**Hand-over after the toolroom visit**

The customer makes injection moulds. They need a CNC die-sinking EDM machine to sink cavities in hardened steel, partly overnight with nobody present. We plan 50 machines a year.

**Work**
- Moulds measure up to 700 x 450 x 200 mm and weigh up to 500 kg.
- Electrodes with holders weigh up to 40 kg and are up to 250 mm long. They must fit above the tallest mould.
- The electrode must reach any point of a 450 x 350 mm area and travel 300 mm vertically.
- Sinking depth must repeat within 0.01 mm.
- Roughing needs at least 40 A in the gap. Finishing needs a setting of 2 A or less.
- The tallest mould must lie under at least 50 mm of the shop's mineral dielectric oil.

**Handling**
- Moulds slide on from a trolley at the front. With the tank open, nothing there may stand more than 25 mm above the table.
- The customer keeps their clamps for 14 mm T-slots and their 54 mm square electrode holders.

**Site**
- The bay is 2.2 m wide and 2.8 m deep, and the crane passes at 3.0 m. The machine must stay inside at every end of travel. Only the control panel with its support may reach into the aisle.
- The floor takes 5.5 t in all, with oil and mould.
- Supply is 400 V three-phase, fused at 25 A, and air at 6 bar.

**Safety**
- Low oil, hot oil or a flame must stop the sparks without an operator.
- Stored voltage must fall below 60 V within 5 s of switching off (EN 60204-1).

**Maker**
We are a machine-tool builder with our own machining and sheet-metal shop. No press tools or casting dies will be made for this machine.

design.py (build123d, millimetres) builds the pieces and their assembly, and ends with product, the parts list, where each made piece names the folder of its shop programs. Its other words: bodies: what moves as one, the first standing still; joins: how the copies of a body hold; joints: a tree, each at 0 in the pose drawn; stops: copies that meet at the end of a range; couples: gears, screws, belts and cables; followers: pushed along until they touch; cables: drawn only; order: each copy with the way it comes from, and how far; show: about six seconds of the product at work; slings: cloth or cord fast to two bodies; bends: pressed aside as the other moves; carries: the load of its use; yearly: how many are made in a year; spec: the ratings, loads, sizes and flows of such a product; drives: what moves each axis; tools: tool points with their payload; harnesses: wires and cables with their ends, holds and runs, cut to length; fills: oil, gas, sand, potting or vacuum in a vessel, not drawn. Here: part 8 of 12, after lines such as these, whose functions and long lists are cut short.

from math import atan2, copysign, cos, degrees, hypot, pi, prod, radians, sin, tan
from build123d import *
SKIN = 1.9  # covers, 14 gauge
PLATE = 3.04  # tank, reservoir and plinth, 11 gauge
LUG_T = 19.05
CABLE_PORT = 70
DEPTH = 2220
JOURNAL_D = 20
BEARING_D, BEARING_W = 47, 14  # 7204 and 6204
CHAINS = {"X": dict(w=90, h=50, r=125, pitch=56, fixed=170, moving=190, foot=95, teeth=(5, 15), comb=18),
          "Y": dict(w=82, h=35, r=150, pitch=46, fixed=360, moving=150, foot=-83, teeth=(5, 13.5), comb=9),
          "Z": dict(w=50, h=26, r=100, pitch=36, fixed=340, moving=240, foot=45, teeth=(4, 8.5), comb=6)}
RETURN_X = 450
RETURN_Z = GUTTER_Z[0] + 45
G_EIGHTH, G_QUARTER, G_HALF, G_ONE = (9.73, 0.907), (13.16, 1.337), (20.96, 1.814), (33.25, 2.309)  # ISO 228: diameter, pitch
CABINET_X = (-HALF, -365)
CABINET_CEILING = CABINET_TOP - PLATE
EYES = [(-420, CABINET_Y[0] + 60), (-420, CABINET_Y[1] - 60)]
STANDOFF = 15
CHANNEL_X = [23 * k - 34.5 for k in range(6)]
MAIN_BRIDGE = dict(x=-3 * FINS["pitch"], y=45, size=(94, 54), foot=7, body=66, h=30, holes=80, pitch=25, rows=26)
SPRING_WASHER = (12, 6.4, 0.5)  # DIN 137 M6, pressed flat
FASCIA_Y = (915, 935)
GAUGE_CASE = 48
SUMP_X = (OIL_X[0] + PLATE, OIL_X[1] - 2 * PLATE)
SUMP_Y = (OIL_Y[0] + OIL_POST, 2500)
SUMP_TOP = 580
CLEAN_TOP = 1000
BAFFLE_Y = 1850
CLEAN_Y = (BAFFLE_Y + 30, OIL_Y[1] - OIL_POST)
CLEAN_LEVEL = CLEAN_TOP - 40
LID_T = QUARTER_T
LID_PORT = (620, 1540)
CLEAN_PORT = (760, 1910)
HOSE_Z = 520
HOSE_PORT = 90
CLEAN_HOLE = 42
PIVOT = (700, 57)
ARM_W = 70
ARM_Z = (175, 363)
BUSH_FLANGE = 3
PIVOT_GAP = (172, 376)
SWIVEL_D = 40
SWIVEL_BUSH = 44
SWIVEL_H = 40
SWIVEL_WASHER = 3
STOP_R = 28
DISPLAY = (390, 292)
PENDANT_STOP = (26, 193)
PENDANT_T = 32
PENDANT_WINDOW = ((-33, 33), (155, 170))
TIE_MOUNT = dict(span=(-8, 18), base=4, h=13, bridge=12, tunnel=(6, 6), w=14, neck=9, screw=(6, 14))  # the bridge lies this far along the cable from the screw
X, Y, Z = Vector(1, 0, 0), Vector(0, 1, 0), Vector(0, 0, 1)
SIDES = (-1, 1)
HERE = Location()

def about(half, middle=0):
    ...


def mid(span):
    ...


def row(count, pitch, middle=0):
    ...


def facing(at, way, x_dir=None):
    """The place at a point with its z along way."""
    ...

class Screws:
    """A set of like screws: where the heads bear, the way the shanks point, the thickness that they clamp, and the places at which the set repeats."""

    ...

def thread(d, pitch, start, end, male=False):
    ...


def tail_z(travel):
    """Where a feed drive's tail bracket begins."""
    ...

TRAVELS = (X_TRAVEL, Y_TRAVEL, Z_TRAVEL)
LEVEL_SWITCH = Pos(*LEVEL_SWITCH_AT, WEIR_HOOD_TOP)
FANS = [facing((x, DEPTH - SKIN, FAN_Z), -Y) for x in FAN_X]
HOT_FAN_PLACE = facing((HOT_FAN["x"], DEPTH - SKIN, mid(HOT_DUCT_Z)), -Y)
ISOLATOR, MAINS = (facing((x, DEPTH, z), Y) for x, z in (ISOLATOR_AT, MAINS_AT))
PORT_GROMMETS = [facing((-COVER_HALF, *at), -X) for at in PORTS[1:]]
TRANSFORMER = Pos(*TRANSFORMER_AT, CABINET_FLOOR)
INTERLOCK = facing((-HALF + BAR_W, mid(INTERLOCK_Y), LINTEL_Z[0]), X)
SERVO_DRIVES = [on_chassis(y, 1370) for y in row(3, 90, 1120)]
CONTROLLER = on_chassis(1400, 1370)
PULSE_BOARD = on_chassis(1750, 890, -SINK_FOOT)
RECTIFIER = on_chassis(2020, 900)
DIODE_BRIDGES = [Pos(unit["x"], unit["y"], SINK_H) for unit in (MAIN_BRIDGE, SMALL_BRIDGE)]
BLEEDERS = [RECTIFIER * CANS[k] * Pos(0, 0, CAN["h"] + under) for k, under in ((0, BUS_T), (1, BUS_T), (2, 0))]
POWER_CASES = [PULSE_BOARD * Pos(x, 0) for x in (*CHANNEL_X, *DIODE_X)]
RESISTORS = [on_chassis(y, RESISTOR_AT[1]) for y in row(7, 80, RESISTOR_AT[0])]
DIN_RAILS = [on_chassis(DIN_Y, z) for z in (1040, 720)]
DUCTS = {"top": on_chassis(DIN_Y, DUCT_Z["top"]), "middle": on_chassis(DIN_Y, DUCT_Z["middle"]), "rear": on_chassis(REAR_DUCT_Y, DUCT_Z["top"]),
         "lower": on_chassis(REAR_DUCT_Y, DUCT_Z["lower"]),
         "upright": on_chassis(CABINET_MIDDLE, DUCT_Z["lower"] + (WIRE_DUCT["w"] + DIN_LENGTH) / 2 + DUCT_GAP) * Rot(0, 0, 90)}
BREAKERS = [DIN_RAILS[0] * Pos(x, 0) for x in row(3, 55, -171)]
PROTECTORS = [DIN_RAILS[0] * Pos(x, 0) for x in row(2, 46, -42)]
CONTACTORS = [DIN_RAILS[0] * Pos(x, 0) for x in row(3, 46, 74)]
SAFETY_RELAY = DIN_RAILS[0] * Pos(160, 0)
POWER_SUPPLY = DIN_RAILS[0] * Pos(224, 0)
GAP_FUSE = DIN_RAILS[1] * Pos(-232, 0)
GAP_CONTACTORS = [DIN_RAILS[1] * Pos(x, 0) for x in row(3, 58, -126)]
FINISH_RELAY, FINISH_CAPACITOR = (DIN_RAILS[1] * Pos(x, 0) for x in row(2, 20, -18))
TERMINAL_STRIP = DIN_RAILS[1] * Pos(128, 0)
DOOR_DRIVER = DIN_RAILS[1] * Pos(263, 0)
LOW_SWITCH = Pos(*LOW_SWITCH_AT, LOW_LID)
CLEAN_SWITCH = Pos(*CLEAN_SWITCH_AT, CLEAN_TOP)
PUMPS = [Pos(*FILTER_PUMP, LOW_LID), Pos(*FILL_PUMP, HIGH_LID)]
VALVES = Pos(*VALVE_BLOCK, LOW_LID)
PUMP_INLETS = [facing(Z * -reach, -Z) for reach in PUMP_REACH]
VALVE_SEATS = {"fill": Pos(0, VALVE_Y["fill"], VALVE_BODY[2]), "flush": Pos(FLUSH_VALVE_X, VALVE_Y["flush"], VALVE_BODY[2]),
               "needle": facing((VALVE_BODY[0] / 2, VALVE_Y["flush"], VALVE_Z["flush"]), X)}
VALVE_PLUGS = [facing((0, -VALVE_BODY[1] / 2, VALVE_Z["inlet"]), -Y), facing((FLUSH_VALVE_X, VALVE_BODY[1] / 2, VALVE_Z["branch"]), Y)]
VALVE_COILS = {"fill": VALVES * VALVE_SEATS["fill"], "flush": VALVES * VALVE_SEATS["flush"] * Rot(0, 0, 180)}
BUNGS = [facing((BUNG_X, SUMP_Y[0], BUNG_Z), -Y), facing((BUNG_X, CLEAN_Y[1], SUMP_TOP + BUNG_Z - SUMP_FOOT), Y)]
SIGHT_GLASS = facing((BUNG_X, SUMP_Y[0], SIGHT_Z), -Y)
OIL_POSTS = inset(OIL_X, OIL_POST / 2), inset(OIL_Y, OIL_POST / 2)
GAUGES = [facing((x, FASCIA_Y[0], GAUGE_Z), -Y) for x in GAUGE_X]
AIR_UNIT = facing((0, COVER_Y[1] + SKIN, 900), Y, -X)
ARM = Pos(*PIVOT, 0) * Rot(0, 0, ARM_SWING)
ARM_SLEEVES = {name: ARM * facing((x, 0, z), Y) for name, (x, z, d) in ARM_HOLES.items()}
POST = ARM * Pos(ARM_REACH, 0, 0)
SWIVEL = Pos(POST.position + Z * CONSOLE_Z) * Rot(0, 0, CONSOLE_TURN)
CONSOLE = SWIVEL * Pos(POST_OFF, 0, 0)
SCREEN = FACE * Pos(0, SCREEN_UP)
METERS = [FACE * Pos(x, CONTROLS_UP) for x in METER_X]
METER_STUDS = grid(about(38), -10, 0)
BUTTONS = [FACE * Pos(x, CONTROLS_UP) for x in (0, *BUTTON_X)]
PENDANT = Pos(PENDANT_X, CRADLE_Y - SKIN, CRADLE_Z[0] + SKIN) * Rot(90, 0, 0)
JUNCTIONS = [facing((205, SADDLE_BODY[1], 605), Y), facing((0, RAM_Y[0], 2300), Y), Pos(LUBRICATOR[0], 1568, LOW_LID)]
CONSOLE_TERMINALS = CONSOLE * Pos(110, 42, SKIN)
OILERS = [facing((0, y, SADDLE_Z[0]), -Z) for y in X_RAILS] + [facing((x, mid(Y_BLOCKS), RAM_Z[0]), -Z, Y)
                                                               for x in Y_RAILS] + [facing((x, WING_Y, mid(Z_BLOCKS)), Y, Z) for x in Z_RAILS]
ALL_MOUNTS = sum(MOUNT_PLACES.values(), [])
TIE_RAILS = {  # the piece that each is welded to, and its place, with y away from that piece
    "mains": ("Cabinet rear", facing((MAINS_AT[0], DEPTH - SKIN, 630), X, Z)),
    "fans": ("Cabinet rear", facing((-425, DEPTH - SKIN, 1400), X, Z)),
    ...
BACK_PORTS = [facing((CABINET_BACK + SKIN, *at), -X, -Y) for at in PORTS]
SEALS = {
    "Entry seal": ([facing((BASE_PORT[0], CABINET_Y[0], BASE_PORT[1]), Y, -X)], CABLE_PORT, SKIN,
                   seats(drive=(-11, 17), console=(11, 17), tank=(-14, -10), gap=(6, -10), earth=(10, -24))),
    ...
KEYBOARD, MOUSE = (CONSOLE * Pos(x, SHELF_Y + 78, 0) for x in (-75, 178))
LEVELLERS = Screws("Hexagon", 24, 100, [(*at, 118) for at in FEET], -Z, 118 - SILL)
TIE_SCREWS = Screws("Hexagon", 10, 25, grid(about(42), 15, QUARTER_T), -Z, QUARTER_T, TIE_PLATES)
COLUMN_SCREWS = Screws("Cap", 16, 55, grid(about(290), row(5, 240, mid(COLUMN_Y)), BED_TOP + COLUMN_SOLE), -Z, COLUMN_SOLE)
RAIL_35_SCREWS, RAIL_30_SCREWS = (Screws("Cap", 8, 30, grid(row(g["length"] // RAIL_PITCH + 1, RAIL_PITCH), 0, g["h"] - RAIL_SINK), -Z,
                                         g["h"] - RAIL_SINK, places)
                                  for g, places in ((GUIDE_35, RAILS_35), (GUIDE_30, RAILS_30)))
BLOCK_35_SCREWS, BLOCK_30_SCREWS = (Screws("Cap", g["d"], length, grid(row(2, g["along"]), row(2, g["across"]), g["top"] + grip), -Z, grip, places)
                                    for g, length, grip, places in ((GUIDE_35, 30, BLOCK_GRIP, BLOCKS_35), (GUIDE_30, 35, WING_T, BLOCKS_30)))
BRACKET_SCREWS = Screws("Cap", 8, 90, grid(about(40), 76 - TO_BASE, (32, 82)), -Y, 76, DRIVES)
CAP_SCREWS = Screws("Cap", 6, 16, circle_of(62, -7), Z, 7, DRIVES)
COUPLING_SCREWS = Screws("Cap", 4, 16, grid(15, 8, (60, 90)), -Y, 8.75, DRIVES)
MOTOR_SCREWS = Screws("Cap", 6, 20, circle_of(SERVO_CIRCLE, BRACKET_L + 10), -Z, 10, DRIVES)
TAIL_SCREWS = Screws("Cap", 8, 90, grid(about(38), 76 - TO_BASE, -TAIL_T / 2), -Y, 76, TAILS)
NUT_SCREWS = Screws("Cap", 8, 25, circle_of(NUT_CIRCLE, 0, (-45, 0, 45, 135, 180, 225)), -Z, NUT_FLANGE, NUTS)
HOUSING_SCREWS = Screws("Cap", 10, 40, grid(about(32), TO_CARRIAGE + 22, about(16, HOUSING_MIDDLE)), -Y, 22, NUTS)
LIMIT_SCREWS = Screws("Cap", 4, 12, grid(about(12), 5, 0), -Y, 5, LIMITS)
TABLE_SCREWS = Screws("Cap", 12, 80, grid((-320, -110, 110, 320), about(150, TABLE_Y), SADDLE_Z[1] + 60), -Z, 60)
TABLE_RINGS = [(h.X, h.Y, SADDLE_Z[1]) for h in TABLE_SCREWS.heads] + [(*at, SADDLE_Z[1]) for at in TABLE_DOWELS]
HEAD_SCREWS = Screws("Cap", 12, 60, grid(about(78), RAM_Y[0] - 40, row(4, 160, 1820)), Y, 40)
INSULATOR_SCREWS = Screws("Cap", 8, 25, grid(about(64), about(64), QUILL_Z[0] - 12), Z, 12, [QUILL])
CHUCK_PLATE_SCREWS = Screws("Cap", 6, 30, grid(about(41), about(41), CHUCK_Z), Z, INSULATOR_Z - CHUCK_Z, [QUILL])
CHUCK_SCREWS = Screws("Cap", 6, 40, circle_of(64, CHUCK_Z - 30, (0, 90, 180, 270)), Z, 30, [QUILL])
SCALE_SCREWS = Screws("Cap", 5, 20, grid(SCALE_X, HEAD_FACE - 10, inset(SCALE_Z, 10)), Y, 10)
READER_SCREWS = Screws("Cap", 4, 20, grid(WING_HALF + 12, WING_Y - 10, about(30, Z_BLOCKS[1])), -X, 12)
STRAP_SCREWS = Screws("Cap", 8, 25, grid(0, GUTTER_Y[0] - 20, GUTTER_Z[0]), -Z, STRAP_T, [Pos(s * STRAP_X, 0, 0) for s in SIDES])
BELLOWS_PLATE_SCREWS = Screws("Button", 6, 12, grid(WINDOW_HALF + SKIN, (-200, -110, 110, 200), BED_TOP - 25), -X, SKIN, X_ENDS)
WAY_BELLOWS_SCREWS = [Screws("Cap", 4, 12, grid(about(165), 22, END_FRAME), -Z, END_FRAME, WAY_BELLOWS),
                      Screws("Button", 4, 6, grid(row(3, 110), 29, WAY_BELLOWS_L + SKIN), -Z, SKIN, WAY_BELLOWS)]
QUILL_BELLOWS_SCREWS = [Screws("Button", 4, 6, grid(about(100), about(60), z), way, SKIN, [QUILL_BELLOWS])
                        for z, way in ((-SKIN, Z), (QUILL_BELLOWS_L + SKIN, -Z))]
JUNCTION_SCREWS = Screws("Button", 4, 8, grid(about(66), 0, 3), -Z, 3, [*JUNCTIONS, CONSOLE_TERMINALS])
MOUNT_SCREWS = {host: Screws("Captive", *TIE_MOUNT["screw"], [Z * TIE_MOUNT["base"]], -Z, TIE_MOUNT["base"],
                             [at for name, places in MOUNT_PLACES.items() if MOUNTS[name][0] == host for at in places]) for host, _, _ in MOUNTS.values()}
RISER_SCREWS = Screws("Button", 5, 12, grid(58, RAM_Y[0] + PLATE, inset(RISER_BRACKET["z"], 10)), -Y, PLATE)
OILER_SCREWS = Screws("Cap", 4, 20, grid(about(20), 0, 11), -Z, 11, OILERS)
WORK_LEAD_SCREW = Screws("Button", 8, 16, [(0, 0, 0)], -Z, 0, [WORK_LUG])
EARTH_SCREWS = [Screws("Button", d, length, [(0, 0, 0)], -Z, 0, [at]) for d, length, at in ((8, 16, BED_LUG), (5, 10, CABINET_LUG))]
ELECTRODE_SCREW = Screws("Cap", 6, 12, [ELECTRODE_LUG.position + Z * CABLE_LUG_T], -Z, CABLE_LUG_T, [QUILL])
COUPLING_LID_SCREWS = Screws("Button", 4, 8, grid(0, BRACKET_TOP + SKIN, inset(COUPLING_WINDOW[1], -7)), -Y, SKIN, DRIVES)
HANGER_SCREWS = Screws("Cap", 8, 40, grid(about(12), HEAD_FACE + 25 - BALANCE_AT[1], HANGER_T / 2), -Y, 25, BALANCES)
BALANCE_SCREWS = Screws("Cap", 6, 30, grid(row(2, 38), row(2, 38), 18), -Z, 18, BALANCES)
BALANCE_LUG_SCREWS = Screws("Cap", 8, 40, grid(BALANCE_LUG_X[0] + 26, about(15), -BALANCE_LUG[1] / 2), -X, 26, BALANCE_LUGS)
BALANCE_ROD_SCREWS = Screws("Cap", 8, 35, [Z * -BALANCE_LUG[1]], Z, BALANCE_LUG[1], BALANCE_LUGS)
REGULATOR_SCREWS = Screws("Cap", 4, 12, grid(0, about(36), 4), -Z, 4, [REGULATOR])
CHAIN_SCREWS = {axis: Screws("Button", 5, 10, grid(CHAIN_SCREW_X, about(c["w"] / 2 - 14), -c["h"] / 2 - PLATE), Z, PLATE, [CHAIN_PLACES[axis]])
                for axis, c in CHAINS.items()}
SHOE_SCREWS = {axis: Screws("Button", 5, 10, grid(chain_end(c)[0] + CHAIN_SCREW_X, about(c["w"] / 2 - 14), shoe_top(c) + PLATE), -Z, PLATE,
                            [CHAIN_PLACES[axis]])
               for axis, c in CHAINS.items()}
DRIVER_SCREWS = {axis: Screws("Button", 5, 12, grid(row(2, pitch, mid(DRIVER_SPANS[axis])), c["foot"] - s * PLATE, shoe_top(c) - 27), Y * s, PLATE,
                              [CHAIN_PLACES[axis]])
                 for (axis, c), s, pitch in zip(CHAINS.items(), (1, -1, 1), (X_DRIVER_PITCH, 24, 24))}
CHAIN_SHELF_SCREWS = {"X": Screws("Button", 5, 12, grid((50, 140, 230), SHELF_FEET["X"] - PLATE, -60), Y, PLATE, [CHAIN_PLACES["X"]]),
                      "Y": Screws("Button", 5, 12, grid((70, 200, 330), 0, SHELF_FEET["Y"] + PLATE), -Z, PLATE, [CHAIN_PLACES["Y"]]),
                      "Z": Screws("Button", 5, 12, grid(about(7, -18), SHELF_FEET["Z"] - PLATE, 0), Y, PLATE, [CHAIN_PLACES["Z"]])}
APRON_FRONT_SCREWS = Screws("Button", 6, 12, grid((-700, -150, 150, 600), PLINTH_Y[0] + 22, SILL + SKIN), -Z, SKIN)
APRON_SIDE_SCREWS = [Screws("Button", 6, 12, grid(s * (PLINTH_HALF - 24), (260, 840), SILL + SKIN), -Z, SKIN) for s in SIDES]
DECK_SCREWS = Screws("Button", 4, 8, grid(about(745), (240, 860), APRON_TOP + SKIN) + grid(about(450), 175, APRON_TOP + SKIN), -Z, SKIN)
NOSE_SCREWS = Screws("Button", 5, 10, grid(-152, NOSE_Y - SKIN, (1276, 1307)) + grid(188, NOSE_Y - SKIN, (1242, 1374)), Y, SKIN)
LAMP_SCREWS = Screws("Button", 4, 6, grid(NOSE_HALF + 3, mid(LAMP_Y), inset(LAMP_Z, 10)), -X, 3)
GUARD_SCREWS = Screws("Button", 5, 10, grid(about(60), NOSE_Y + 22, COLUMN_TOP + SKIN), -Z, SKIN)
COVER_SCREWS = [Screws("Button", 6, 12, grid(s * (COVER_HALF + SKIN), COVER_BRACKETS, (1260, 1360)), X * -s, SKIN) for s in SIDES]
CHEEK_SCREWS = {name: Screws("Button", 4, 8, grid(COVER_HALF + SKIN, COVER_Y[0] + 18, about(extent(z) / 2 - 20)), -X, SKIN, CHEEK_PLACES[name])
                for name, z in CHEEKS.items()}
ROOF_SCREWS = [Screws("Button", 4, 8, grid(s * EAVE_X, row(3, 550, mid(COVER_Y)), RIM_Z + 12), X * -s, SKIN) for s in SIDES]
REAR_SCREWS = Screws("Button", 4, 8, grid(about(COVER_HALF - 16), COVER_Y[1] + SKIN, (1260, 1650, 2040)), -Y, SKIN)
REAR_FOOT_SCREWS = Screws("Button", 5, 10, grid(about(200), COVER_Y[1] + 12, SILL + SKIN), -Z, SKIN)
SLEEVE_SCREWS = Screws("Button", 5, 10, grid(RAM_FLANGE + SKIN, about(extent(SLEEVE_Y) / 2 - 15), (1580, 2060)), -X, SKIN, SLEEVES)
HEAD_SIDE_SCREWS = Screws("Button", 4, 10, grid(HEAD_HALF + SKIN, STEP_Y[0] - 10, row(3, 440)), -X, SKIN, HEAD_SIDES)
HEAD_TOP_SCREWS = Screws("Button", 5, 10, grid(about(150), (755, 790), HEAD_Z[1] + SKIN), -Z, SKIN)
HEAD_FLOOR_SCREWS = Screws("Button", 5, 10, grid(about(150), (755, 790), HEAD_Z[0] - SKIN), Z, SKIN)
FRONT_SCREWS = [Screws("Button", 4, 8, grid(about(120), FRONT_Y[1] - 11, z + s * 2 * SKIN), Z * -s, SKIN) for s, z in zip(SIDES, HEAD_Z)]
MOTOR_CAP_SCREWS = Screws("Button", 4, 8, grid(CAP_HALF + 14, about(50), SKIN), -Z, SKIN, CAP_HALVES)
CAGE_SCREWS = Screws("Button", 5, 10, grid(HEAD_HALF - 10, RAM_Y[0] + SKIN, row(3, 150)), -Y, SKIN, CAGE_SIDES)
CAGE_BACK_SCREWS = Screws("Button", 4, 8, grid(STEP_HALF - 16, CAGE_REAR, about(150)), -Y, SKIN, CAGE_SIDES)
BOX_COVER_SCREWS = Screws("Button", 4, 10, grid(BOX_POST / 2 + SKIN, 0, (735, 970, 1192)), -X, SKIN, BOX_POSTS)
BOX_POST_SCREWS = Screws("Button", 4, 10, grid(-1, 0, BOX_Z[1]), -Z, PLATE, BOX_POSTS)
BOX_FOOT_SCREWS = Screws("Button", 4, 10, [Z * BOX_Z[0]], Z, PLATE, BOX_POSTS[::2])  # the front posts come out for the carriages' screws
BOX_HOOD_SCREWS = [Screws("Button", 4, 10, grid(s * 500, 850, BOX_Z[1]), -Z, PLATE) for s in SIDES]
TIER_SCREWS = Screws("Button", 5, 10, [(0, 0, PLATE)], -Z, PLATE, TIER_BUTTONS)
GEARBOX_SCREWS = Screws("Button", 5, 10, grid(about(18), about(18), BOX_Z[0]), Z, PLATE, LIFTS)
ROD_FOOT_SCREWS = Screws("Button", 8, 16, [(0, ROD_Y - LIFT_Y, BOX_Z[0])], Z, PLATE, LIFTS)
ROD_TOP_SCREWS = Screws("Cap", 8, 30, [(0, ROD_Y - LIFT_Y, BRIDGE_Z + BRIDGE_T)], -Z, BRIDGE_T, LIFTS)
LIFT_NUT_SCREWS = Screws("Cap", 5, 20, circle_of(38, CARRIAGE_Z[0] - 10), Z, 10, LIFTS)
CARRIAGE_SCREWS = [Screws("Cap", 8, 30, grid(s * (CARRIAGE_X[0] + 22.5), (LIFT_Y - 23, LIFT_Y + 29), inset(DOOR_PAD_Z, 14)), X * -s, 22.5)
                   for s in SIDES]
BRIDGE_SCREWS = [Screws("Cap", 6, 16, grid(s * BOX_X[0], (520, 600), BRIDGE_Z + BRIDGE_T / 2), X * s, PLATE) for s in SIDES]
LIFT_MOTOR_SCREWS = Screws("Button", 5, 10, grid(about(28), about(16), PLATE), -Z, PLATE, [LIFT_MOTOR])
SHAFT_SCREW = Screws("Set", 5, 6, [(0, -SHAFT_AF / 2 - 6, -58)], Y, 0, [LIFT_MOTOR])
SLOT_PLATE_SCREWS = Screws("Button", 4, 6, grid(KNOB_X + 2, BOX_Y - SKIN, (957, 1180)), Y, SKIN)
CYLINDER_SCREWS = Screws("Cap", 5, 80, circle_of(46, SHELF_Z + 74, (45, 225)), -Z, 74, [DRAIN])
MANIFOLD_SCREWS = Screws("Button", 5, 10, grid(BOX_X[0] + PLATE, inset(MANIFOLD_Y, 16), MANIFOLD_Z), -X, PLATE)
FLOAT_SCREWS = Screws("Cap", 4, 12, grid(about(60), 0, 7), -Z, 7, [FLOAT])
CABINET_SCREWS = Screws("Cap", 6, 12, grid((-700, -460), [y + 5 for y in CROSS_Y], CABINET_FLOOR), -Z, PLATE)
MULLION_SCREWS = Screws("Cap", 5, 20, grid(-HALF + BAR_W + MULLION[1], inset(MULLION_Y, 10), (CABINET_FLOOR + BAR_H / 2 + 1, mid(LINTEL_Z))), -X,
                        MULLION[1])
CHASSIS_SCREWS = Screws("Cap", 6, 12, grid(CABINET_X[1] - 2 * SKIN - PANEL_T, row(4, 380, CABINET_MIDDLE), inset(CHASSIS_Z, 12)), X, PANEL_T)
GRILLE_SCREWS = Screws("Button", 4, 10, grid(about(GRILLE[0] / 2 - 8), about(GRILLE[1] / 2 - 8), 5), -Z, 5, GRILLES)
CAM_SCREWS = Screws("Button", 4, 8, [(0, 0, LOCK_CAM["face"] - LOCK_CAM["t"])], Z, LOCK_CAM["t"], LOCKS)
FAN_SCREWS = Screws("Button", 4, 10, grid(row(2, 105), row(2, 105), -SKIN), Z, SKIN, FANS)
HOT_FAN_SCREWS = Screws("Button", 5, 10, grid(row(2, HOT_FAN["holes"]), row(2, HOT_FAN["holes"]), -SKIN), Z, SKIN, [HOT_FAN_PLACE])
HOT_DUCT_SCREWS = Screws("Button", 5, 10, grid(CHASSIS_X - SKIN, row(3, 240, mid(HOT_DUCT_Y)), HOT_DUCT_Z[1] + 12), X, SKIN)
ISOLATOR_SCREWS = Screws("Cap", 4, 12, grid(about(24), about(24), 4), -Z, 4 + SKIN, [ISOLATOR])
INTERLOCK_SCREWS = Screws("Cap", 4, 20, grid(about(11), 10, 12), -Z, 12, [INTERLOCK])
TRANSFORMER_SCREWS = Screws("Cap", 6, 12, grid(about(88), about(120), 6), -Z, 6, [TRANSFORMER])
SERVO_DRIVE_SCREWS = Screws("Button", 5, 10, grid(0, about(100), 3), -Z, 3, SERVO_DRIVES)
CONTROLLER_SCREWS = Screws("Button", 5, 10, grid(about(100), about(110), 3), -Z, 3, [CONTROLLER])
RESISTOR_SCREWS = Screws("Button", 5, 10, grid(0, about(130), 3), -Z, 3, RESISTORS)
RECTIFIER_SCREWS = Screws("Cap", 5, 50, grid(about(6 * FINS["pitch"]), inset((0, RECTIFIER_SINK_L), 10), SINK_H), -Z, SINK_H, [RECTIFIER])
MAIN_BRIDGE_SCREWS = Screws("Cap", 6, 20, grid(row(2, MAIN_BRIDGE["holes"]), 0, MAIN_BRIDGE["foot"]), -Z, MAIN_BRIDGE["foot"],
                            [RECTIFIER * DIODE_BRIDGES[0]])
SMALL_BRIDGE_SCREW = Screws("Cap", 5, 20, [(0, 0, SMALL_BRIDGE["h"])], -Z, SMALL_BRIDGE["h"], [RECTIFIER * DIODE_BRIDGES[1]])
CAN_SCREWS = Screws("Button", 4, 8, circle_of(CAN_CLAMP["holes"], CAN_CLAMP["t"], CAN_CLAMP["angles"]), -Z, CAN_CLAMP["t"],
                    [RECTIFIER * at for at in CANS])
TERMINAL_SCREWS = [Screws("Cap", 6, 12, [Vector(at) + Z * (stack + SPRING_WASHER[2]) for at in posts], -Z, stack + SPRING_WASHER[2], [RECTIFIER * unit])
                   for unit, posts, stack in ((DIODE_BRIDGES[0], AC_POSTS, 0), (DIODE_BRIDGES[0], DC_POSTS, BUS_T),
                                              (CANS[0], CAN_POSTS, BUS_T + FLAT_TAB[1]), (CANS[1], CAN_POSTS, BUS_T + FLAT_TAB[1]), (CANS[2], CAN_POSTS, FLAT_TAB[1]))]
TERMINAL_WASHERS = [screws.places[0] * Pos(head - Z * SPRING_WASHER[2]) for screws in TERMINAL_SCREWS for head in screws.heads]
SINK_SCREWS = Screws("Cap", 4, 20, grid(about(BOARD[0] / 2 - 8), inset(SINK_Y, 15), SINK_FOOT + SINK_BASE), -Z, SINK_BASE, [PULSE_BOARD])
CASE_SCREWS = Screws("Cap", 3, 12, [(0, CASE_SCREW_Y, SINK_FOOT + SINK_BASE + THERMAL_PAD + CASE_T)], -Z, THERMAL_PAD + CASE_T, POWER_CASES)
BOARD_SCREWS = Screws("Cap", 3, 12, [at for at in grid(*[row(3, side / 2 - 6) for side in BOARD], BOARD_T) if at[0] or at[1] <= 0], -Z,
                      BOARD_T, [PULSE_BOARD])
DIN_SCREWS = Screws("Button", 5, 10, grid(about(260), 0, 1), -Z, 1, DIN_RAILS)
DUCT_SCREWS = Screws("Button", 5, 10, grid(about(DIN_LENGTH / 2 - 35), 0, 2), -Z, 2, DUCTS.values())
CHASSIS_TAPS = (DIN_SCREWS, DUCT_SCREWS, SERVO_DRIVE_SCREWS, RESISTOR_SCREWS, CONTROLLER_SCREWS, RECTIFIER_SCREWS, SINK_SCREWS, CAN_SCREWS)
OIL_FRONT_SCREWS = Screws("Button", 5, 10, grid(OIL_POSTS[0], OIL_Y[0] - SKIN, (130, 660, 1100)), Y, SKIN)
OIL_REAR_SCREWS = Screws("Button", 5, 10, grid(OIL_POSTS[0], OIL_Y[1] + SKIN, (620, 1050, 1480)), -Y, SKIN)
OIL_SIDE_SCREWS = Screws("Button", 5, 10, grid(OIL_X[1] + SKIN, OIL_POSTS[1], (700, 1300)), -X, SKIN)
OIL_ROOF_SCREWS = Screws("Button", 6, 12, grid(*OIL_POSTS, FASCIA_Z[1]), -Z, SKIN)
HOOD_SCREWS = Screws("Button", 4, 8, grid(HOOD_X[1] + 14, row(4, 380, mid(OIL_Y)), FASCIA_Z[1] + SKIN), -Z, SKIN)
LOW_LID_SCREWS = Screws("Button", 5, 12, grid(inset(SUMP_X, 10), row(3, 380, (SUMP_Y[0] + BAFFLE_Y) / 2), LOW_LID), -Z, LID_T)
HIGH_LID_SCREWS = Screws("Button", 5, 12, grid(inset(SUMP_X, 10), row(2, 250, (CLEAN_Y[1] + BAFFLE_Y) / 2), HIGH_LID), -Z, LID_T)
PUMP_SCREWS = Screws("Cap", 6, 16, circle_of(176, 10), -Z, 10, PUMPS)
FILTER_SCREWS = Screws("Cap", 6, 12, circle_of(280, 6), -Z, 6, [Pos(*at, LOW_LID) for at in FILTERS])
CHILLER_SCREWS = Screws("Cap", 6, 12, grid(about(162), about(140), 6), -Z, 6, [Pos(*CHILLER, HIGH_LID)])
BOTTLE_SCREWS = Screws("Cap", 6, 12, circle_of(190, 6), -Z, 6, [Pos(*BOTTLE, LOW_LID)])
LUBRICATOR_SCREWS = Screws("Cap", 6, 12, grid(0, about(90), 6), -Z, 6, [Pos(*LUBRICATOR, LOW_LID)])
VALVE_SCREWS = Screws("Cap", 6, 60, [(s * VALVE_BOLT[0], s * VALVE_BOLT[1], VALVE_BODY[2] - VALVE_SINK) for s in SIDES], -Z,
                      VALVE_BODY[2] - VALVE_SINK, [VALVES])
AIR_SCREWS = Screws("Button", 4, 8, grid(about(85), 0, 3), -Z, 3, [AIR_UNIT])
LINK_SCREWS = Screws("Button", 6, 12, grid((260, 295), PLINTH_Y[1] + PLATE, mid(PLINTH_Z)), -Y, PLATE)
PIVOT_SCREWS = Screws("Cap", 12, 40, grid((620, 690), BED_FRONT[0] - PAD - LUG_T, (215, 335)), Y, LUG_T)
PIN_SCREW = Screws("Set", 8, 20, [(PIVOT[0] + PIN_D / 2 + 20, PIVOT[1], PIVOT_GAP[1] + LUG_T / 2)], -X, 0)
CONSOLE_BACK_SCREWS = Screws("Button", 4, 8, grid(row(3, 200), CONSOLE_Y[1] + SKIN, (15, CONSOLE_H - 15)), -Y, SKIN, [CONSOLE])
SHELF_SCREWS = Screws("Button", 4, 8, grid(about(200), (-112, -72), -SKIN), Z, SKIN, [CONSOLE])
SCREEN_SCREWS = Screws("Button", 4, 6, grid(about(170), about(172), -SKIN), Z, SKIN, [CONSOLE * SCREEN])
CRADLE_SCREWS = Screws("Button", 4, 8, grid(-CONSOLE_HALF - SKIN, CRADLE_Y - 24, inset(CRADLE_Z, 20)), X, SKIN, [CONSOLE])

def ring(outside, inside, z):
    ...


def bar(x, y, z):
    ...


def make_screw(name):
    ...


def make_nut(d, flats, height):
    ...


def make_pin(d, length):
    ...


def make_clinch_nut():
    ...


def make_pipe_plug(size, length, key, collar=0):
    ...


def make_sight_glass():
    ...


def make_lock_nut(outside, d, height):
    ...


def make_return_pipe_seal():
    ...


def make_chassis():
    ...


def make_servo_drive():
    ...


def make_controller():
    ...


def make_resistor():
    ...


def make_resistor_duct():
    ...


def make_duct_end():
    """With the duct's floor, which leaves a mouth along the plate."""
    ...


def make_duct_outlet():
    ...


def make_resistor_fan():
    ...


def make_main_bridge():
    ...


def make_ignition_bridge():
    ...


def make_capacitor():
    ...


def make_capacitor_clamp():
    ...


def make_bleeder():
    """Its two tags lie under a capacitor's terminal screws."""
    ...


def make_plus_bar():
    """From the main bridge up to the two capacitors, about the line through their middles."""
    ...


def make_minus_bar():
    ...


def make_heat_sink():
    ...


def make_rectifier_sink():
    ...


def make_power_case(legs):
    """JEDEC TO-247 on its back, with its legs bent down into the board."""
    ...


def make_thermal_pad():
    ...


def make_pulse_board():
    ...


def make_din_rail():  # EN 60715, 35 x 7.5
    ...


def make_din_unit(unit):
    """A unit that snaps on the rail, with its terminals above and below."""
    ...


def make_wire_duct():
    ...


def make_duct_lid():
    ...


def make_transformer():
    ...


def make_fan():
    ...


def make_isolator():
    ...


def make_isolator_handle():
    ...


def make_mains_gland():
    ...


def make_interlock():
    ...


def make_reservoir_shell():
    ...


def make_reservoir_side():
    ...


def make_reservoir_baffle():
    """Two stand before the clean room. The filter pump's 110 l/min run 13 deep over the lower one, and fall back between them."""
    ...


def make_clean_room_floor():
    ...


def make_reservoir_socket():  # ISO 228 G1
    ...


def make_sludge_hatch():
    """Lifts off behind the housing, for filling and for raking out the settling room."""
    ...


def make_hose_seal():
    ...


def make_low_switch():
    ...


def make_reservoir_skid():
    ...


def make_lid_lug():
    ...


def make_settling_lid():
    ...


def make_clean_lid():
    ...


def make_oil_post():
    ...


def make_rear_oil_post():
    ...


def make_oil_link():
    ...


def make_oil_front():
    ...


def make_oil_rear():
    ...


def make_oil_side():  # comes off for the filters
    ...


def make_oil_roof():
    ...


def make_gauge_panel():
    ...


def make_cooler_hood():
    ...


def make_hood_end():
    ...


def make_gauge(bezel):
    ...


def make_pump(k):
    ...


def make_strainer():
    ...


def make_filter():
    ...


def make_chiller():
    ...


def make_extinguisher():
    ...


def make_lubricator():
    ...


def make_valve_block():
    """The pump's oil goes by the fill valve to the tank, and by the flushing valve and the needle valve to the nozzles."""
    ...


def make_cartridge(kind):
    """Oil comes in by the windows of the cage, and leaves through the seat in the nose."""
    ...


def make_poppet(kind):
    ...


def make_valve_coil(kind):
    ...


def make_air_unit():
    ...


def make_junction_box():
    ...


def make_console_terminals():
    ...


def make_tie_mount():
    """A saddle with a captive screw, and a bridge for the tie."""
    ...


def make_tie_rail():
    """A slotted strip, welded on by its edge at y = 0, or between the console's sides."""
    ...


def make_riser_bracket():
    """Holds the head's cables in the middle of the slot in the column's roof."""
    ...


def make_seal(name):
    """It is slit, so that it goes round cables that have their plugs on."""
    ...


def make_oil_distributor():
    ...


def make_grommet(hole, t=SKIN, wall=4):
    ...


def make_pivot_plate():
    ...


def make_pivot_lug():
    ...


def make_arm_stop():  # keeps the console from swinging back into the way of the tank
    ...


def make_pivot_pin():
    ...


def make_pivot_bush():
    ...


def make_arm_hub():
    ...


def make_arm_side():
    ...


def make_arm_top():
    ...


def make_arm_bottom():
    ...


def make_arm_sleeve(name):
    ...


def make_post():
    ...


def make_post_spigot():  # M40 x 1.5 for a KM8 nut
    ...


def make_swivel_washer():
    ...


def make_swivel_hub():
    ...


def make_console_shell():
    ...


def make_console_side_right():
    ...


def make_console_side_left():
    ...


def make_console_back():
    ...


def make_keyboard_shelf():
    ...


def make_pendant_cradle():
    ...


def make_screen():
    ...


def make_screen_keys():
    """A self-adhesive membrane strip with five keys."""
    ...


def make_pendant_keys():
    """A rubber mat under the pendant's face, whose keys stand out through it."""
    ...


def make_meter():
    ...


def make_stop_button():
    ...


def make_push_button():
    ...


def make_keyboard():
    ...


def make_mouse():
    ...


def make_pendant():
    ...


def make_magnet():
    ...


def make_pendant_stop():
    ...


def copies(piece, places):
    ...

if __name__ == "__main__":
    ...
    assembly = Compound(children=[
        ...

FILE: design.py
        *copies(make_nut(10, 16, 8.4), [Pos(*at, CABINET_CEILING - 8.4) for at in EYES] + [LEVEL_SWITCH * Pos(Z * SKIN), CLEAN_SWITCH * Pos(Z * LID_T)]),  # Nut M10
        HERE * make_chassis(),  # Chassis-1
        *copies(make_clinch_nut(), [facing((CABINET_X[1] - SKIN, h.Y, h.Z), X) for h in CHASSIS_SCREWS.heads]),  # Clinch nut
        *copies(make_servo_drive(), SERVO_DRIVES),  # Servo drive
        CONTROLLER * make_controller(),  # Controller-1
        *copies(make_resistor(), RESISTORS[:-1]),  # Resistor
        RESISTORS[-1] * make_resistor(),  # Ignition resistor-1
        HERE * make_resistor_duct(),  # Resistor duct-1
        HERE * make_duct_end(),  # Duct end-1
        HERE * make_duct_outlet(),  # Duct outlet-1
        HOT_FAN_PLACE * make_resistor_fan(),  # Resistor fan-1
        RECTIFIER * make_rectifier_sink(),  # Rectifier sink-1
        RECTIFIER * DIODE_BRIDGES[0] * make_main_bridge(),  # Main bridge-1
        RECTIFIER * DIODE_BRIDGES[1] * make_ignition_bridge(),  # Ignition bridge-1
        *copies(make_capacitor_clamp(), CAN_SCREWS.places),  # Capacitor clamp
        *copies(make_capacitor(), CAN_SCREWS.places[:2]),  # Main capacitor
        CAN_SCREWS.places[2] * make_capacitor(),  # Ignition capacitor-1
        RECTIFIER * Pos(MAIN_BRIDGE["x"], 0) * make_plus_bar(),  # Plus bar-1
        RECTIFIER * Pos(MAIN_BRIDGE["x"], 0) * make_minus_bar(),  # Minus bar-1
        *copies(make_bleeder(), BLEEDERS[:2]),  # Main bleeder
        BLEEDERS[2] * make_bleeder(),  # Ignition bleeder-1
        *copies(ring(*SPRING_WASHER[:2], (0, SPRING_WASHER[2])), TERMINAL_WASHERS),  # Spring washer M6
        PULSE_BOARD * make_heat_sink(),  # Heat sink-1
        *copies(make_thermal_pad(), POWER_CASES),  # Thermal pad
        *copies(make_power_case(3), POWER_CASES[:len(CHANNEL_X)]),  # Transistor
        *copies(make_power_case(2), POWER_CASES[len(CHANNEL_X):]),  # Blocking diode
        PULSE_BOARD * make_pulse_board(),  # Pulse board-1
        *copies(ring(4.2, 3, (0, STANDOFF)), [PULSE_BOARD * Pos(h.X, h.Y, -STANDOFF) for h in BOARD_SCREWS.heads]),  # Standoff
        *copies(make_din_rail(), DIN_RAILS),  # DIN rail
        *copies(make_din_unit("Breaker"), BREAKERS),  # Breaker
        *copies(make_din_unit("Motor protector"), PROTECTORS),  # Motor protector
        *copies(make_din_unit("Contactor"), CONTACTORS),  # Contactor
        SAFETY_RELAY * make_din_unit("Safety relay"),  # Safety relay-1
        POWER_SUPPLY * make_din_unit("Power supply"),  # Power supply-1
        GAP_FUSE * make_din_unit("Gap fuse"),  # Gap fuse-1
        *copies(make_din_unit("Gap contactor"), GAP_CONTACTORS),  # Gap contactor
        FINISH_RELAY * make_din_unit("Finishing relay"),  # Finishing relay-1
        FINISH_CAPACITOR * make_din_unit("Finishing capacitor"),  # Finishing capacitor-1
        TERMINAL_STRIP * make_din_unit("Terminal strip"),  # Terminal strip-1
        DOOR_DRIVER * make_din_unit("Door driver"),  # Door driver-1
        *copies(make_wire_duct(), DUCTS.values()),  # Wire duct
        *copies(make_duct_lid(), DUCTS.values()),  # Duct lid
        TRANSFORMER * make_transformer(),  # Transformer-1
        *copies(make_fan(), FANS),  # Fan
        ISOLATOR * make_isolator(),  # Main switch-1
        ISOLATOR * make_isolator_handle(),  # Main switch handle-1
        MAINS * make_mains_gland(),  # Mains gland-1
        MAINS * Pos(0, 0, -SKIN - 5) * make_nut(25, 30, 5),  # Gland nut-1
        INTERLOCK * make_interlock(),  # Door interlock-1
        HERE * make_reservoir_shell(),  # Reservoir shell-1
        *copies(make_reservoir_side(), [Pos(x, 0, 0) for x in (SUMP_X[0] - PLATE, SUMP_X[1])]),  # Reservoir side
        *copies(make_reservoir_baffle(), [Pos(0, BAFFLE_Y, CLEAN_TOP), Pos(0, CLEAN_Y[0] - PLATE, CLEAN_LEVEL)]),  # Reservoir baffle
        HERE * make_clean_room_floor(),  # Clean room floor-1
        HERE * make_sludge_hatch(),  # Sludge hatch-1
        LOW_SWITCH * make_low_switch(),  # Low level switch-1
        *copies(make_reservoir_socket(), [at * Pos(0, 0, -PLATE) for at in (*BUNGS, SIGHT_GLASS)]),  # Reservoir socket
        *copies(make_pipe_plug(G_ONE, 16, 17, 5), BUNGS),  # Reservoir plug
        SIGHT_GLASS * make_sight_glass(),  # Sight glass-1
        facing((RETURN_X, SUMP_Y[0] + PLATE, RETURN_Z), -Y) * make_return_pipe_seal(),  # Return pipe seal-1
        facing((LID_PORT[0], SUMP_Y[0] + PLATE, HOSE_Z), -Y) * make_hose_seal(),  # Hose seal-1
        Pos(*LID_PORT, SUMP_TOP) * make_grommet(HOSE_PORT, LID_T),  # Hose grommet-1
        Pos(*CLEAN_PORT, CLEAN_TOP) * make_grommet(CLEAN_HOLE, LID_T),  # Clean hose grommet-1
        *copies(make_reservoir_skid(), [Pos(0, y, 0) for y in row(5, 360, mid(SUMP_Y))]),  # Reservoir skid
        *copies(make_lid_lug(), [Pos(h - Z * LID_T) for h in LOW_LID_SCREWS.heads + HIGH_LID_SCREWS.heads]),  # Lid lug
        HERE * make_settling_lid(),  # Settling lid-1
        HERE * make_clean_lid(),  # Clean lid-1
        *copies(make_oil_post(), [Pos(x, OIL_POSTS[1][0], 0) for x in OIL_POSTS[0]]),  # Oil post
        *copies(make_rear_oil_post(), [Pos(x, OIL_POSTS[1][1], 0) for x in OIL_POSTS[0]]),  # Rear oil post
        HERE * make_oil_link(),  # Oil link-1
        HERE * make_oil_front(),  # Oil front-1
        HERE * make_oil_rear(),  # Oil rear-1
        HERE * make_oil_side(),  # Oil side-1
        HERE * make_oil_roof(),  # Oil roof-1
        HERE * make_gauge_panel(),  # Gauge panel-1
        HERE * make_cooler_hood(),  # Cooler hood-1
        *copies(make_hood_end(), [Pos(0, y, 0) for y in (FASCIA_Y[1], DEPTH - SKIN)]),  # Hood end
        GAUGES[0] * make_gauge(70),  # Filter gauge-1
        *copies(make_gauge(56), GAUGES[1:]),  # Flush gauge
        *copies(make_lock_nut(58, GAUGE_CASE, 6), [at * Pos(0, 0, -SKIN - 6) for at in GAUGES]),  # Gauge ring
        PUMPS[0] * make_pump(0),  # Filter pump-1
        PUMPS[1] * make_pump(1),  # Fill pump-1
        *copies(make_strainer(), [pump * inlet for pump, inlet in zip(PUMPS, PUMP_INLETS)]),  # Suction strainer
        *copies(make_filter(), FILTER_SCREWS.places),  # Filter
        CHILLER_SCREWS.places[0] * make_chiller(),  # Chiller-1
        BOTTLE_SCREWS.places[0] * make_extinguisher(),  # Extinguisher-1
        LUBRICATOR_SCREWS.places[0] * make_lubricator(),  # Lubricator-1
        VALVES * make_valve_block(),  # Valve block-1
        VALVES * VALVE_SEATS["fill"] * make_cartridge("fill"),  # Fill valve-1
        VALVES * VALVE_SEATS["fill"] * make_poppet("fill"),  # Fill poppet-1
        VALVE_COILS["fill"] * make_valve_coil("fill"),  # Fill coil-1
        VALVES * VALVE_SEATS["flush"] * make_cartridge("flush"),  # Flush valve-1
        VALVES * VALVE_SEATS["flush"] * make_poppet("flush"),  # Flush poppet-1
        VALVE_COILS["flush"] * make_valve_coil("flush"),  # Flush coil-1
        VALVES * VALVE_SEATS["needle"] * make_cartridge("needle"),  # Needle valve-1
        VALVES * VALVE_PLUGS[0] * make_pipe_plug(G_HALF, 9, 10),  # Valve plug-1
        AIR_UNIT * make_air_unit(),  # Air unit-1
        *copies(make_junction_box(), JUNCTIONS),  # Junction box
        CONSOLE_TERMINALS * make_console_terminals(),  # Console terminals-1
        *copies(make_tie_mount(), ALL_MOUNTS),  # Tie mount
        *copies(make_tie_rail(), [at for _, at in TIE_RAILS.values()]),  # Tie rail
        HERE * make_riser_bracket(),  # Riser bracket-1
        *copies(make_seal("Entry seal"), SEALS["Entry seal"][0]),  # Entry seal
        *copies(make_seal("Air line grommet"), SEALS["Air line grommet"][0]),  # Air line grommet
        *copies(make_seal("Line seal left"), SEALS["Line seal left"][0]),  # Line seal left
        *copies(make_seal("Line seal right"), SEALS["Line seal right"][0]),  # Line seal right
        *copies(make_seal("Arm grommet"), SEALS["Arm grommet"][0]),  # Arm grommet
        *copies(make_seal("Lead grommet"), SEALS["Lead grommet"][0]),  # Lead grommet
        *copies(make_oil_distributor(), OILERS),  # Oil distributor
        *copies(make_grommet(CABLE_PORT), BACK_PORTS + PORT_GROMMETS),  # Grommet
        HERE * make_pivot_plate(),  # Pivot plate-1
        *copies(make_pivot_lug(), [Pos(*PIVOT, z) for z in (PIVOT_GAP[0] - LUG_T, PIVOT_GAP[1])]),  # Pivot lug
        HERE * make_arm_stop(),  # Arm stop-1
        Pos(*PIVOT) * make_pivot_pin(),  # Pivot pin-1
        *copies(make_pivot_bush(), [Pos(*PIVOT, ARM_Z[0]), facing((*PIVOT, PIVOT_GAP[1] - BUSH_FLANGE - 0.5), -Z)]),  # Pivot bush
        Pos(*PIVOT, PIVOT_GAP[1]) * ring(45, 31, (-0.5, 0)),  # Pivot wave washer-1
        ARM * make_arm_hub(),  # Arm hub-1
        *copies(make_arm_side(), [ARM * Pos(0, s * (ARM_W - PLATE) / 2, 0) for s in SIDES]),  # Arm side
        ARM * make_arm_top(),  # Arm top-1
        ARM * make_arm_bottom(),  # Arm bottom-1
        ARM_SLEEVES["Large"] * make_arm_sleeve("Large"),  # Large sleeve-1
        ARM_SLEEVES["Middle"] * make_arm_sleeve("Middle"),  # Middle sleeve-1
        ARM_SLEEVES["Small"] * make_arm_sleeve("Small"),  # Small sleeve-1
        POST * make_post(),  # Post-1
        SWIVEL * make_post_spigot(),  # Post spigot-1
        SWIVEL * make_swivel_washer(),  # Swivel washer-1
        SWIVEL * Pos(0, STOP_R, -SWIVEL_WASHER - 7.5) * make_pin(5, 12),  # Swivel stop pin-1
        SWIVEL * make_swivel_hub(),  # Swivel hub-1
        SWIVEL * ring(SWIVEL_BUSH, SWIVEL_D + 0.08, (SWIVEL_H - 33, SWIVEL_H - 3)),  # Swivel bush-1
        SWIVEL * Pos(0, 0, SWIVEL_H) * ring(56, 41, (0, 0.5)),  # Swivel wave washer-1
        SWIVEL * Pos(0, 0, SWIVEL_H + 0.5) * make_lock_nut(58, SWIVEL_D, 9),  # Swivel nut-1
        CONSOLE * make_console_shell(),  # Console shell-1
        CONSOLE * make_console_side_left(),  # Console side left-1
        CONSOLE * make_console_side_right(),  # Console side right-1
        CONSOLE * make_console_back(),  # Console back-1
        CONSOLE * make_keyboard_shelf(),  # Keyboard shelf-1
        CONSOLE * make_pendant_cradle(),  # Pendant cradle-1
        CONSOLE * SCREEN * make_screen(),  # Screen-1
        CONSOLE * SCREEN * bar(about(DISPLAY[0] / 2), about(DISPLAY[1] / 2), (4, 6)),  # Screen glass-1
        CONSOLE * SCREEN * make_screen_keys(),  # Screen keys-1
        *copies(make_meter(), [CONSOLE * at for at in METERS]),  # Meter
        *copies(make_pin(3, 10), [CONSOLE * at * facing(stud, -Z) for at in METERS for stud in METER_STUDS]),  # Meter stud
        *copies(make_nut(3, 5.5, 2.4), [CONSOLE * at * facing(stud, -Z) * Pos(0, 0, SKIN + 3) for at in METERS for stud in METER_STUDS]),  # Nut M3
        CONSOLE * BUTTONS[0] * make_stop_button(),  # Stop button-1
        *copies(make_push_button(), [CONSOLE * at for at in BUTTONS[1:]]),  # Push button
        *copies(make_lock_nut(29, 22, 6), [CONSOLE * at * Pos(0, 0, -SKIN - 6) for at in BUTTONS]),  # Button ring
        KEYBOARD * make_keyboard(),  # Keyboard-1
        MOUSE * make_mouse(),  # Mouse-1
        CONSOLE * PENDANT * make_pendant(),  # Pendant-1
        CONSOLE * PENDANT * Pos(*PENDANT_STOP, PENDANT_T) * make_pendant_stop(),  # Pendant stop-1
        CONSOLE * PENDANT * make_pendant_keys(),  # Pendant keys-1
        CONSOLE * PENDANT * bar(*PENDANT_WINDOW, (PENDANT_T - 3, PENDANT_T - 0.5)),  # Pendant display-1
        CONSOLE * PENDANT * Pos(0, 38) * make_magnet(),  # Pendant magnet-1

        *copies(make_screw("Button screw M4x6"), Screws.fitted["Button screw M4x6"]),  # Button screw M4x6
        *copies(make_screw("Button screw M4x8"), Screws.fitted["Button screw M4x8"]),  # Button screw M4x8
        *copies(make_screw("Button screw M4x10"), Screws.fitted["Button screw M4x10"]),  # Button screw M4x10
        *copies(make_screw("Button screw M5x10"), Screws.fitted["Button screw M5x10"]),  # Button screw M5x10
        *copies(make_screw("Button screw M5x12"), Screws.fitted["Button screw M5x12"]),  # Button screw M5x12
        *copies(make_screw("Button screw M6x12"), Screws.fitted["Button screw M6x12"]),  # Button screw M6x12
        *copies(make_screw("Button screw M8x16"), Screws.fitted["Button screw M8x16"]),  # Button screw M8x16
        *copies(make_screw("Cap screw M3x12"), Screws.fitted["Cap screw M3x12"]),  # Cap screw M3x12
        *copies(make_screw("Cap screw M4x12"), Screws.fitted["Cap screw M4x12"]),  # Cap screw M4x12
        *copies(make_screw("Cap screw M4x16"), Screws.fitted["Cap screw M4x16"]),  # Cap screw M4x16
        *copies(make_screw("Cap screw M4x20"), Screws.fitted["Cap screw M4x20"]),  # Cap screw M4x20
        *copies(make_screw("Cap screw M5x20"), Screws.fitted["Cap screw M5x20"]),  # Cap screw M5x20
        *copies(make_screw("Cap screw M5x50"), Screws.fitted["Cap screw M5x50"]),  # Cap screw M5x50
        *copies(make_screw("Cap screw M5x80"), Screws.fitted["Cap screw M5x80"]),  # Cap screw M5x80
        *copies(make_screw("Cap screw M6x12"), Screws.fitted["Cap screw M6x12"]),  # Cap screw M6x12
        *copies(make_screw("Cap screw M6x16"), Screws.fitted["Cap screw M6x16"]),  # Cap screw M6x16
        *copies(make_screw("Cap screw M6x20"), Screws.fitted["Cap screw M6x20"]),  # Cap screw M6x20
        *copies(make_screw("Cap screw M6x30"), Screws.fitted["Cap screw M6x30"]),  # Cap screw M6x30
        *copies(make_screw("Cap screw M6x40"), Screws.fitted["Cap screw M6x40"]),  # Cap screw M6x40
        *copies(make_screw("Cap screw M6x60"), Screws.fitted["Cap screw M6x60"]),  # Cap screw M6x60
        *copies(make_screw("Cap screw M8x25"), Screws.fitted["Cap screw M8x25"]),  # Cap screw M8x25
        *copies(make_screw("Cap screw M8x30"), Screws.fitted["Cap screw M8x30"]),  # Cap screw M8x30
        *copies(make_screw("Cap screw M8x35"), Screws.fitted["Cap screw M8x35"]),  # Cap screw M8x35
        *copies(make_screw("Cap screw M8x40"), Screws.fitted["Cap screw M8x40"]),  # Cap screw M8x40
        *copies(make_screw("Cap screw M8x90"), Screws.fitted["Cap screw M8x90"]),  # Cap screw M8x90
        *copies(make_screw("Cap screw M10x30"), Screws.fitted["Cap screw M10x30"]),  # Cap screw M10x30
        *copies(make_screw("Cap screw M10x40"), Screws.fitted["Cap screw M10x40"]),  # Cap screw M10x40
        *copies(make_screw("Cap screw M12x40"), Screws.fitted["Cap screw M12x40"]),  # Cap screw M12x40
        *copies(make_screw("Cap screw M12x60"), Screws.fitted["Cap screw M12x60"]),  # Cap screw M12x60
        *copies(make_screw("Cap screw M12x80"), Screws.fitted["Cap screw M12x80"]),  # Cap screw M12x80
        *copies(make_screw("Cap screw M16x55"), Screws.fitted["Cap screw M16x55"]),  # Cap screw M16x55
        *copies(make_screw("Hexagon screw M10x25"), Screws.fitted["Hexagon screw M10x25"]),  # Hexagon screw M10x25
        *copies(make_screw("Hexagon screw M24x100"), Screws.fitted["Hexagon screw M24x100"]),  # Hexagon screw M24x100
        *copies(make_screw("Set screw M5x6"), Screws.fitted["Set screw M5x6"]),  # Set screw M5x6
        *copies(make_screw("Set screw M8x20"), Screws.fitted["Set screw M8x20"]),  # Set screw M8x20
    ])

# Materials, finishes and bought units
IRON = "cast iron GJL-300"
STEEL = "mild steel S235"
SHEET = "steel DC01"
C45 = "steel C45"
STAINLESS = "stainless steel 304"
ALUMINIUM = "aluminium 6061-T6"
LIGHT = "#d3d4d5 paint"
DARK = "#3e3f41 paint"
BLACK = "#1e1e1f paint"
MOTOR_GREY = "#6d7378 paint"
BLACKENED = "blackened steel"
BLACK_PLASTIC = "#1b1b1d plastic"
GREY_PLASTIC = "#b9bcbd plastic"
RED_PLASTIC = "#e0323c plastic"
BALL_SCREW = "ground ball screw 32 x 5 with preloaded flange nut"
THRUST_PAIR = "matched pair of angular contact ball bearings 7204 DB"
SERVO_750 = "servo motor 750 W 200 V, 2.4 N m, 3000 rpm, flange 80, absolute encoder, M12 sockets"
SCALE = "sealed linear scale 420 mm, 0.1 micron, 5 V"
BALANCE_CYLINDER = "low-friction air cylinder ISO 21287, 40 x 360, with push-in elbow, tube clip and silencer"
CHAIN_NAMES = {axis: f"cable drag chain {c['w']} x {c['h']}, bend radius {c['r']}, with end brackets and tie combs" for axis, c in CHAINS.items()}
LEAD_SCREW = "lead screw Tr16 x 4 with bronze flange nut"
BEVEL_BOX = "bevel gearbox 1:1, size 50, hexagon hollow shafts"
GEAR_MOTOR = "worm gear motor 24 V 90 W, 2 N m at 300 rpm, hollow shaft, encoder, M17 socket"
AIR_CYLINDER = "compact air cylinder ISO 21287, 32 x 30, with push-in fittings"
SOLENOID_VALVES = {"fill": "2/2 solenoid cartridge valve M33 x 2, seat 20, closed by its spring, NBR seals, 24 V 36 W, 70 N",
                   "flush": "2/2 solenoid cartridge valve size 10, seat 6, closed by its spring, NBR seals, 24 V 14 W, 20 N"}
SEAL_STRIP = "hollow NBR sealing strip 12 x 11"
CAM_LOCK = "quarter-turn cabinet lock M16"
MAIN_SWITCH = "lockable main switch, 3 poles and earth terminal, 400 V 25 A"
MONITOR = "panel touch monitor 19 inch, 24 V 30 W, with a Cat6 link for picture, USB and RS-485"
HAND_BOX = "hand pendant with display, stop button and magnetic back, 24 V"
SCREW_ENDS = [[thread(JOURNAL_D, 1, Z * a, Z * b, True) for a, b in ((44, 2 * BEARING_W - 1), (tail_z(travel) - 40, tail_z(travel) - 25))]
              for travel in TRAVELS]
GAUGE_THREAD = [thread(GAUGE_CASE, 1.5, Z * 0, Z * -20, True)]
BUTTON_THREAD = [thread(22, 1, Z * 0, Z * -45, True)]
MOUNT_THREAD = TIE_MOUNT["screw"][1] - TIE_MOUNT["base"]


def made(material, finish, **more):
    return {"material": material, "finish": finish, **more}


def bought(name, finish=None, grams=None, threads=None, **more):
    return {key: value for key, value in {"bought": name, "finish": finish, "grams": grams, "threads": threads, **more}.items() if value}


PIECES = {
    "Bed": made(IRON, DARK, threads=LEVELLERS.threads()),
    "Levelling pad": made(C45, BLACKENED),
    "Nut M24": bought("ISO4032 M24"),
    "Column": made(IRON, DARK),
    "Dowel": bought("ISO2338 12x50"),
    "Bracket dowel": bought("ISO2338 8x24"),
    "Table ring": bought("ORING 16x2.5", material="rubber NBR"),
    "Saddle": made(IRON, DARK),
    "Table": made(IRON, "steel"),
    "Ram": made(IRON, DARK),
    "Head": made(IRON, DARK),
    "Quill": made(IRON, DARK),
    "Rail 35": bought("profile rail 35 x 1240", "steel", 7800),
    "Guide block 35": bought("linear guide flange block 35, preloaded, with wipers", "steel", 1560, BLOCK_35_SCREWS.threads()),
    "Rail 30": bought("profile rail 30 x 840", "steel", 3750),
    "Guide block 30": bought("linear guide square block 30, preloaded, with wipers", "steel", 880, BLOCK_30_SCREWS.threads()),
    "Motor bracket": made(C45, BLACKENED),
    "Bearing cap": made(C45, BLACKENED),
    "Shaft seal": bought("radial shaft seal DIN 3760 32 x 42 x 7", "black rubber", 8, material="rubber NBR"),
    "Coupling lid": made(SHEET, BLACK),
    "Tail bracket": made(C45, BLACKENED),
    "Nut housing": made(C45, BLACKENED),
    "X ball screw": bought(BALL_SCREW, "steel", 4000, SCREW_ENDS[0]),
    "Y ball screw": bought(BALL_SCREW, "steel", 3400, SCREW_ENDS[1]),
    "Z ball screw": bought(BALL_SCREW, "steel", 3100, SCREW_ENDS[2]),
    "Ball nut": bought(BALL_SCREW, "steel", 800),
    "Thrust bearing outer": bought(THRUST_PAIR, "steel", 140),
    "Thrust bearing inner": bought(THRUST_PAIR, "steel", 80),
    "Tail bearing outer": bought("BEARING 6204"),
    "Tail bearing inner": bought("BEARING 6204"),
    "Lock nut": bought("precision lock nut M20 x 1", BLACKENED, 35, [thread(JOURNAL_D, 1, Z * 0, Z * 10)]),
    "Coupling": bought("disc coupling 44 x 52 with clamping hubs, bores 17 and 19", "aluminium", 160, COUPLING_SCREWS.threads()),
    "Buffer": bought("polyurethane buffer ring 48 x 34 x 15", "black rubber", 16, material="rubber PU"),
    "Servo motor": bought(SERVO_750, BLACK, 2690),
    "Servo shaft": bought(SERVO_750, "steel", 210),
    "Brake servo motor": bought(SERVO_750 + ", with spring-set brake 24 V", BLACK, 3440),
    "Brake servo shaft": bought(SERVO_750 + ", with spring-set brake 24 V", "steel", 210),
    "Limit switch": bought("inductive proximity switch 40 x 26 x 11, 24 V, with PUR lead", BLACK_PLASTIC, 30),
    "Linear scale": bought(SCALE, "aluminium", 600),
    "Scale reader": bought(SCALE, BLACK, 120),
    "Balance hanger": made(C45, BLACKENED),
    "Balance cylinder": bought(BALANCE_CYLINDER, "aluminium", 1500, BALANCE_SCREWS.threads()),
    "Balance rod": bought(BALANCE_CYLINDER, "chrome", 400, BALANCE_ROD_SCREWS.threads()),
    "Balance lug": made(C45, BLACKENED),
    "Balance regulator": bought("relieving precision air regulator G1/4, 0.1 to 8 bar, with gauge", "aluminium", 350),
    **{f"{axis} chain": bought(CHAIN_NAMES[axis], BLACK_PLASTIC, grams, CHAIN_SCREWS[axis].threads(), material="PA6-GF30")
       for axis, grams in zip(CHAINS, (1200, 750, 550))},
    **{f"{axis} chain shoe": bought(CHAIN_NAMES[axis], BLACK_PLASTIC, grams, SHOE_SCREWS[axis].threads(), material="PA6-GF30")
       for axis, grams in zip(CHAINS, (55, 40, 30))},
    **{f"{axis} chain {bracket}": made(STEEL, BLACK) for axis in CHAINS for bracket in ("driver", "shelf")},
    "Quill tray": made(SHEET, DARK),
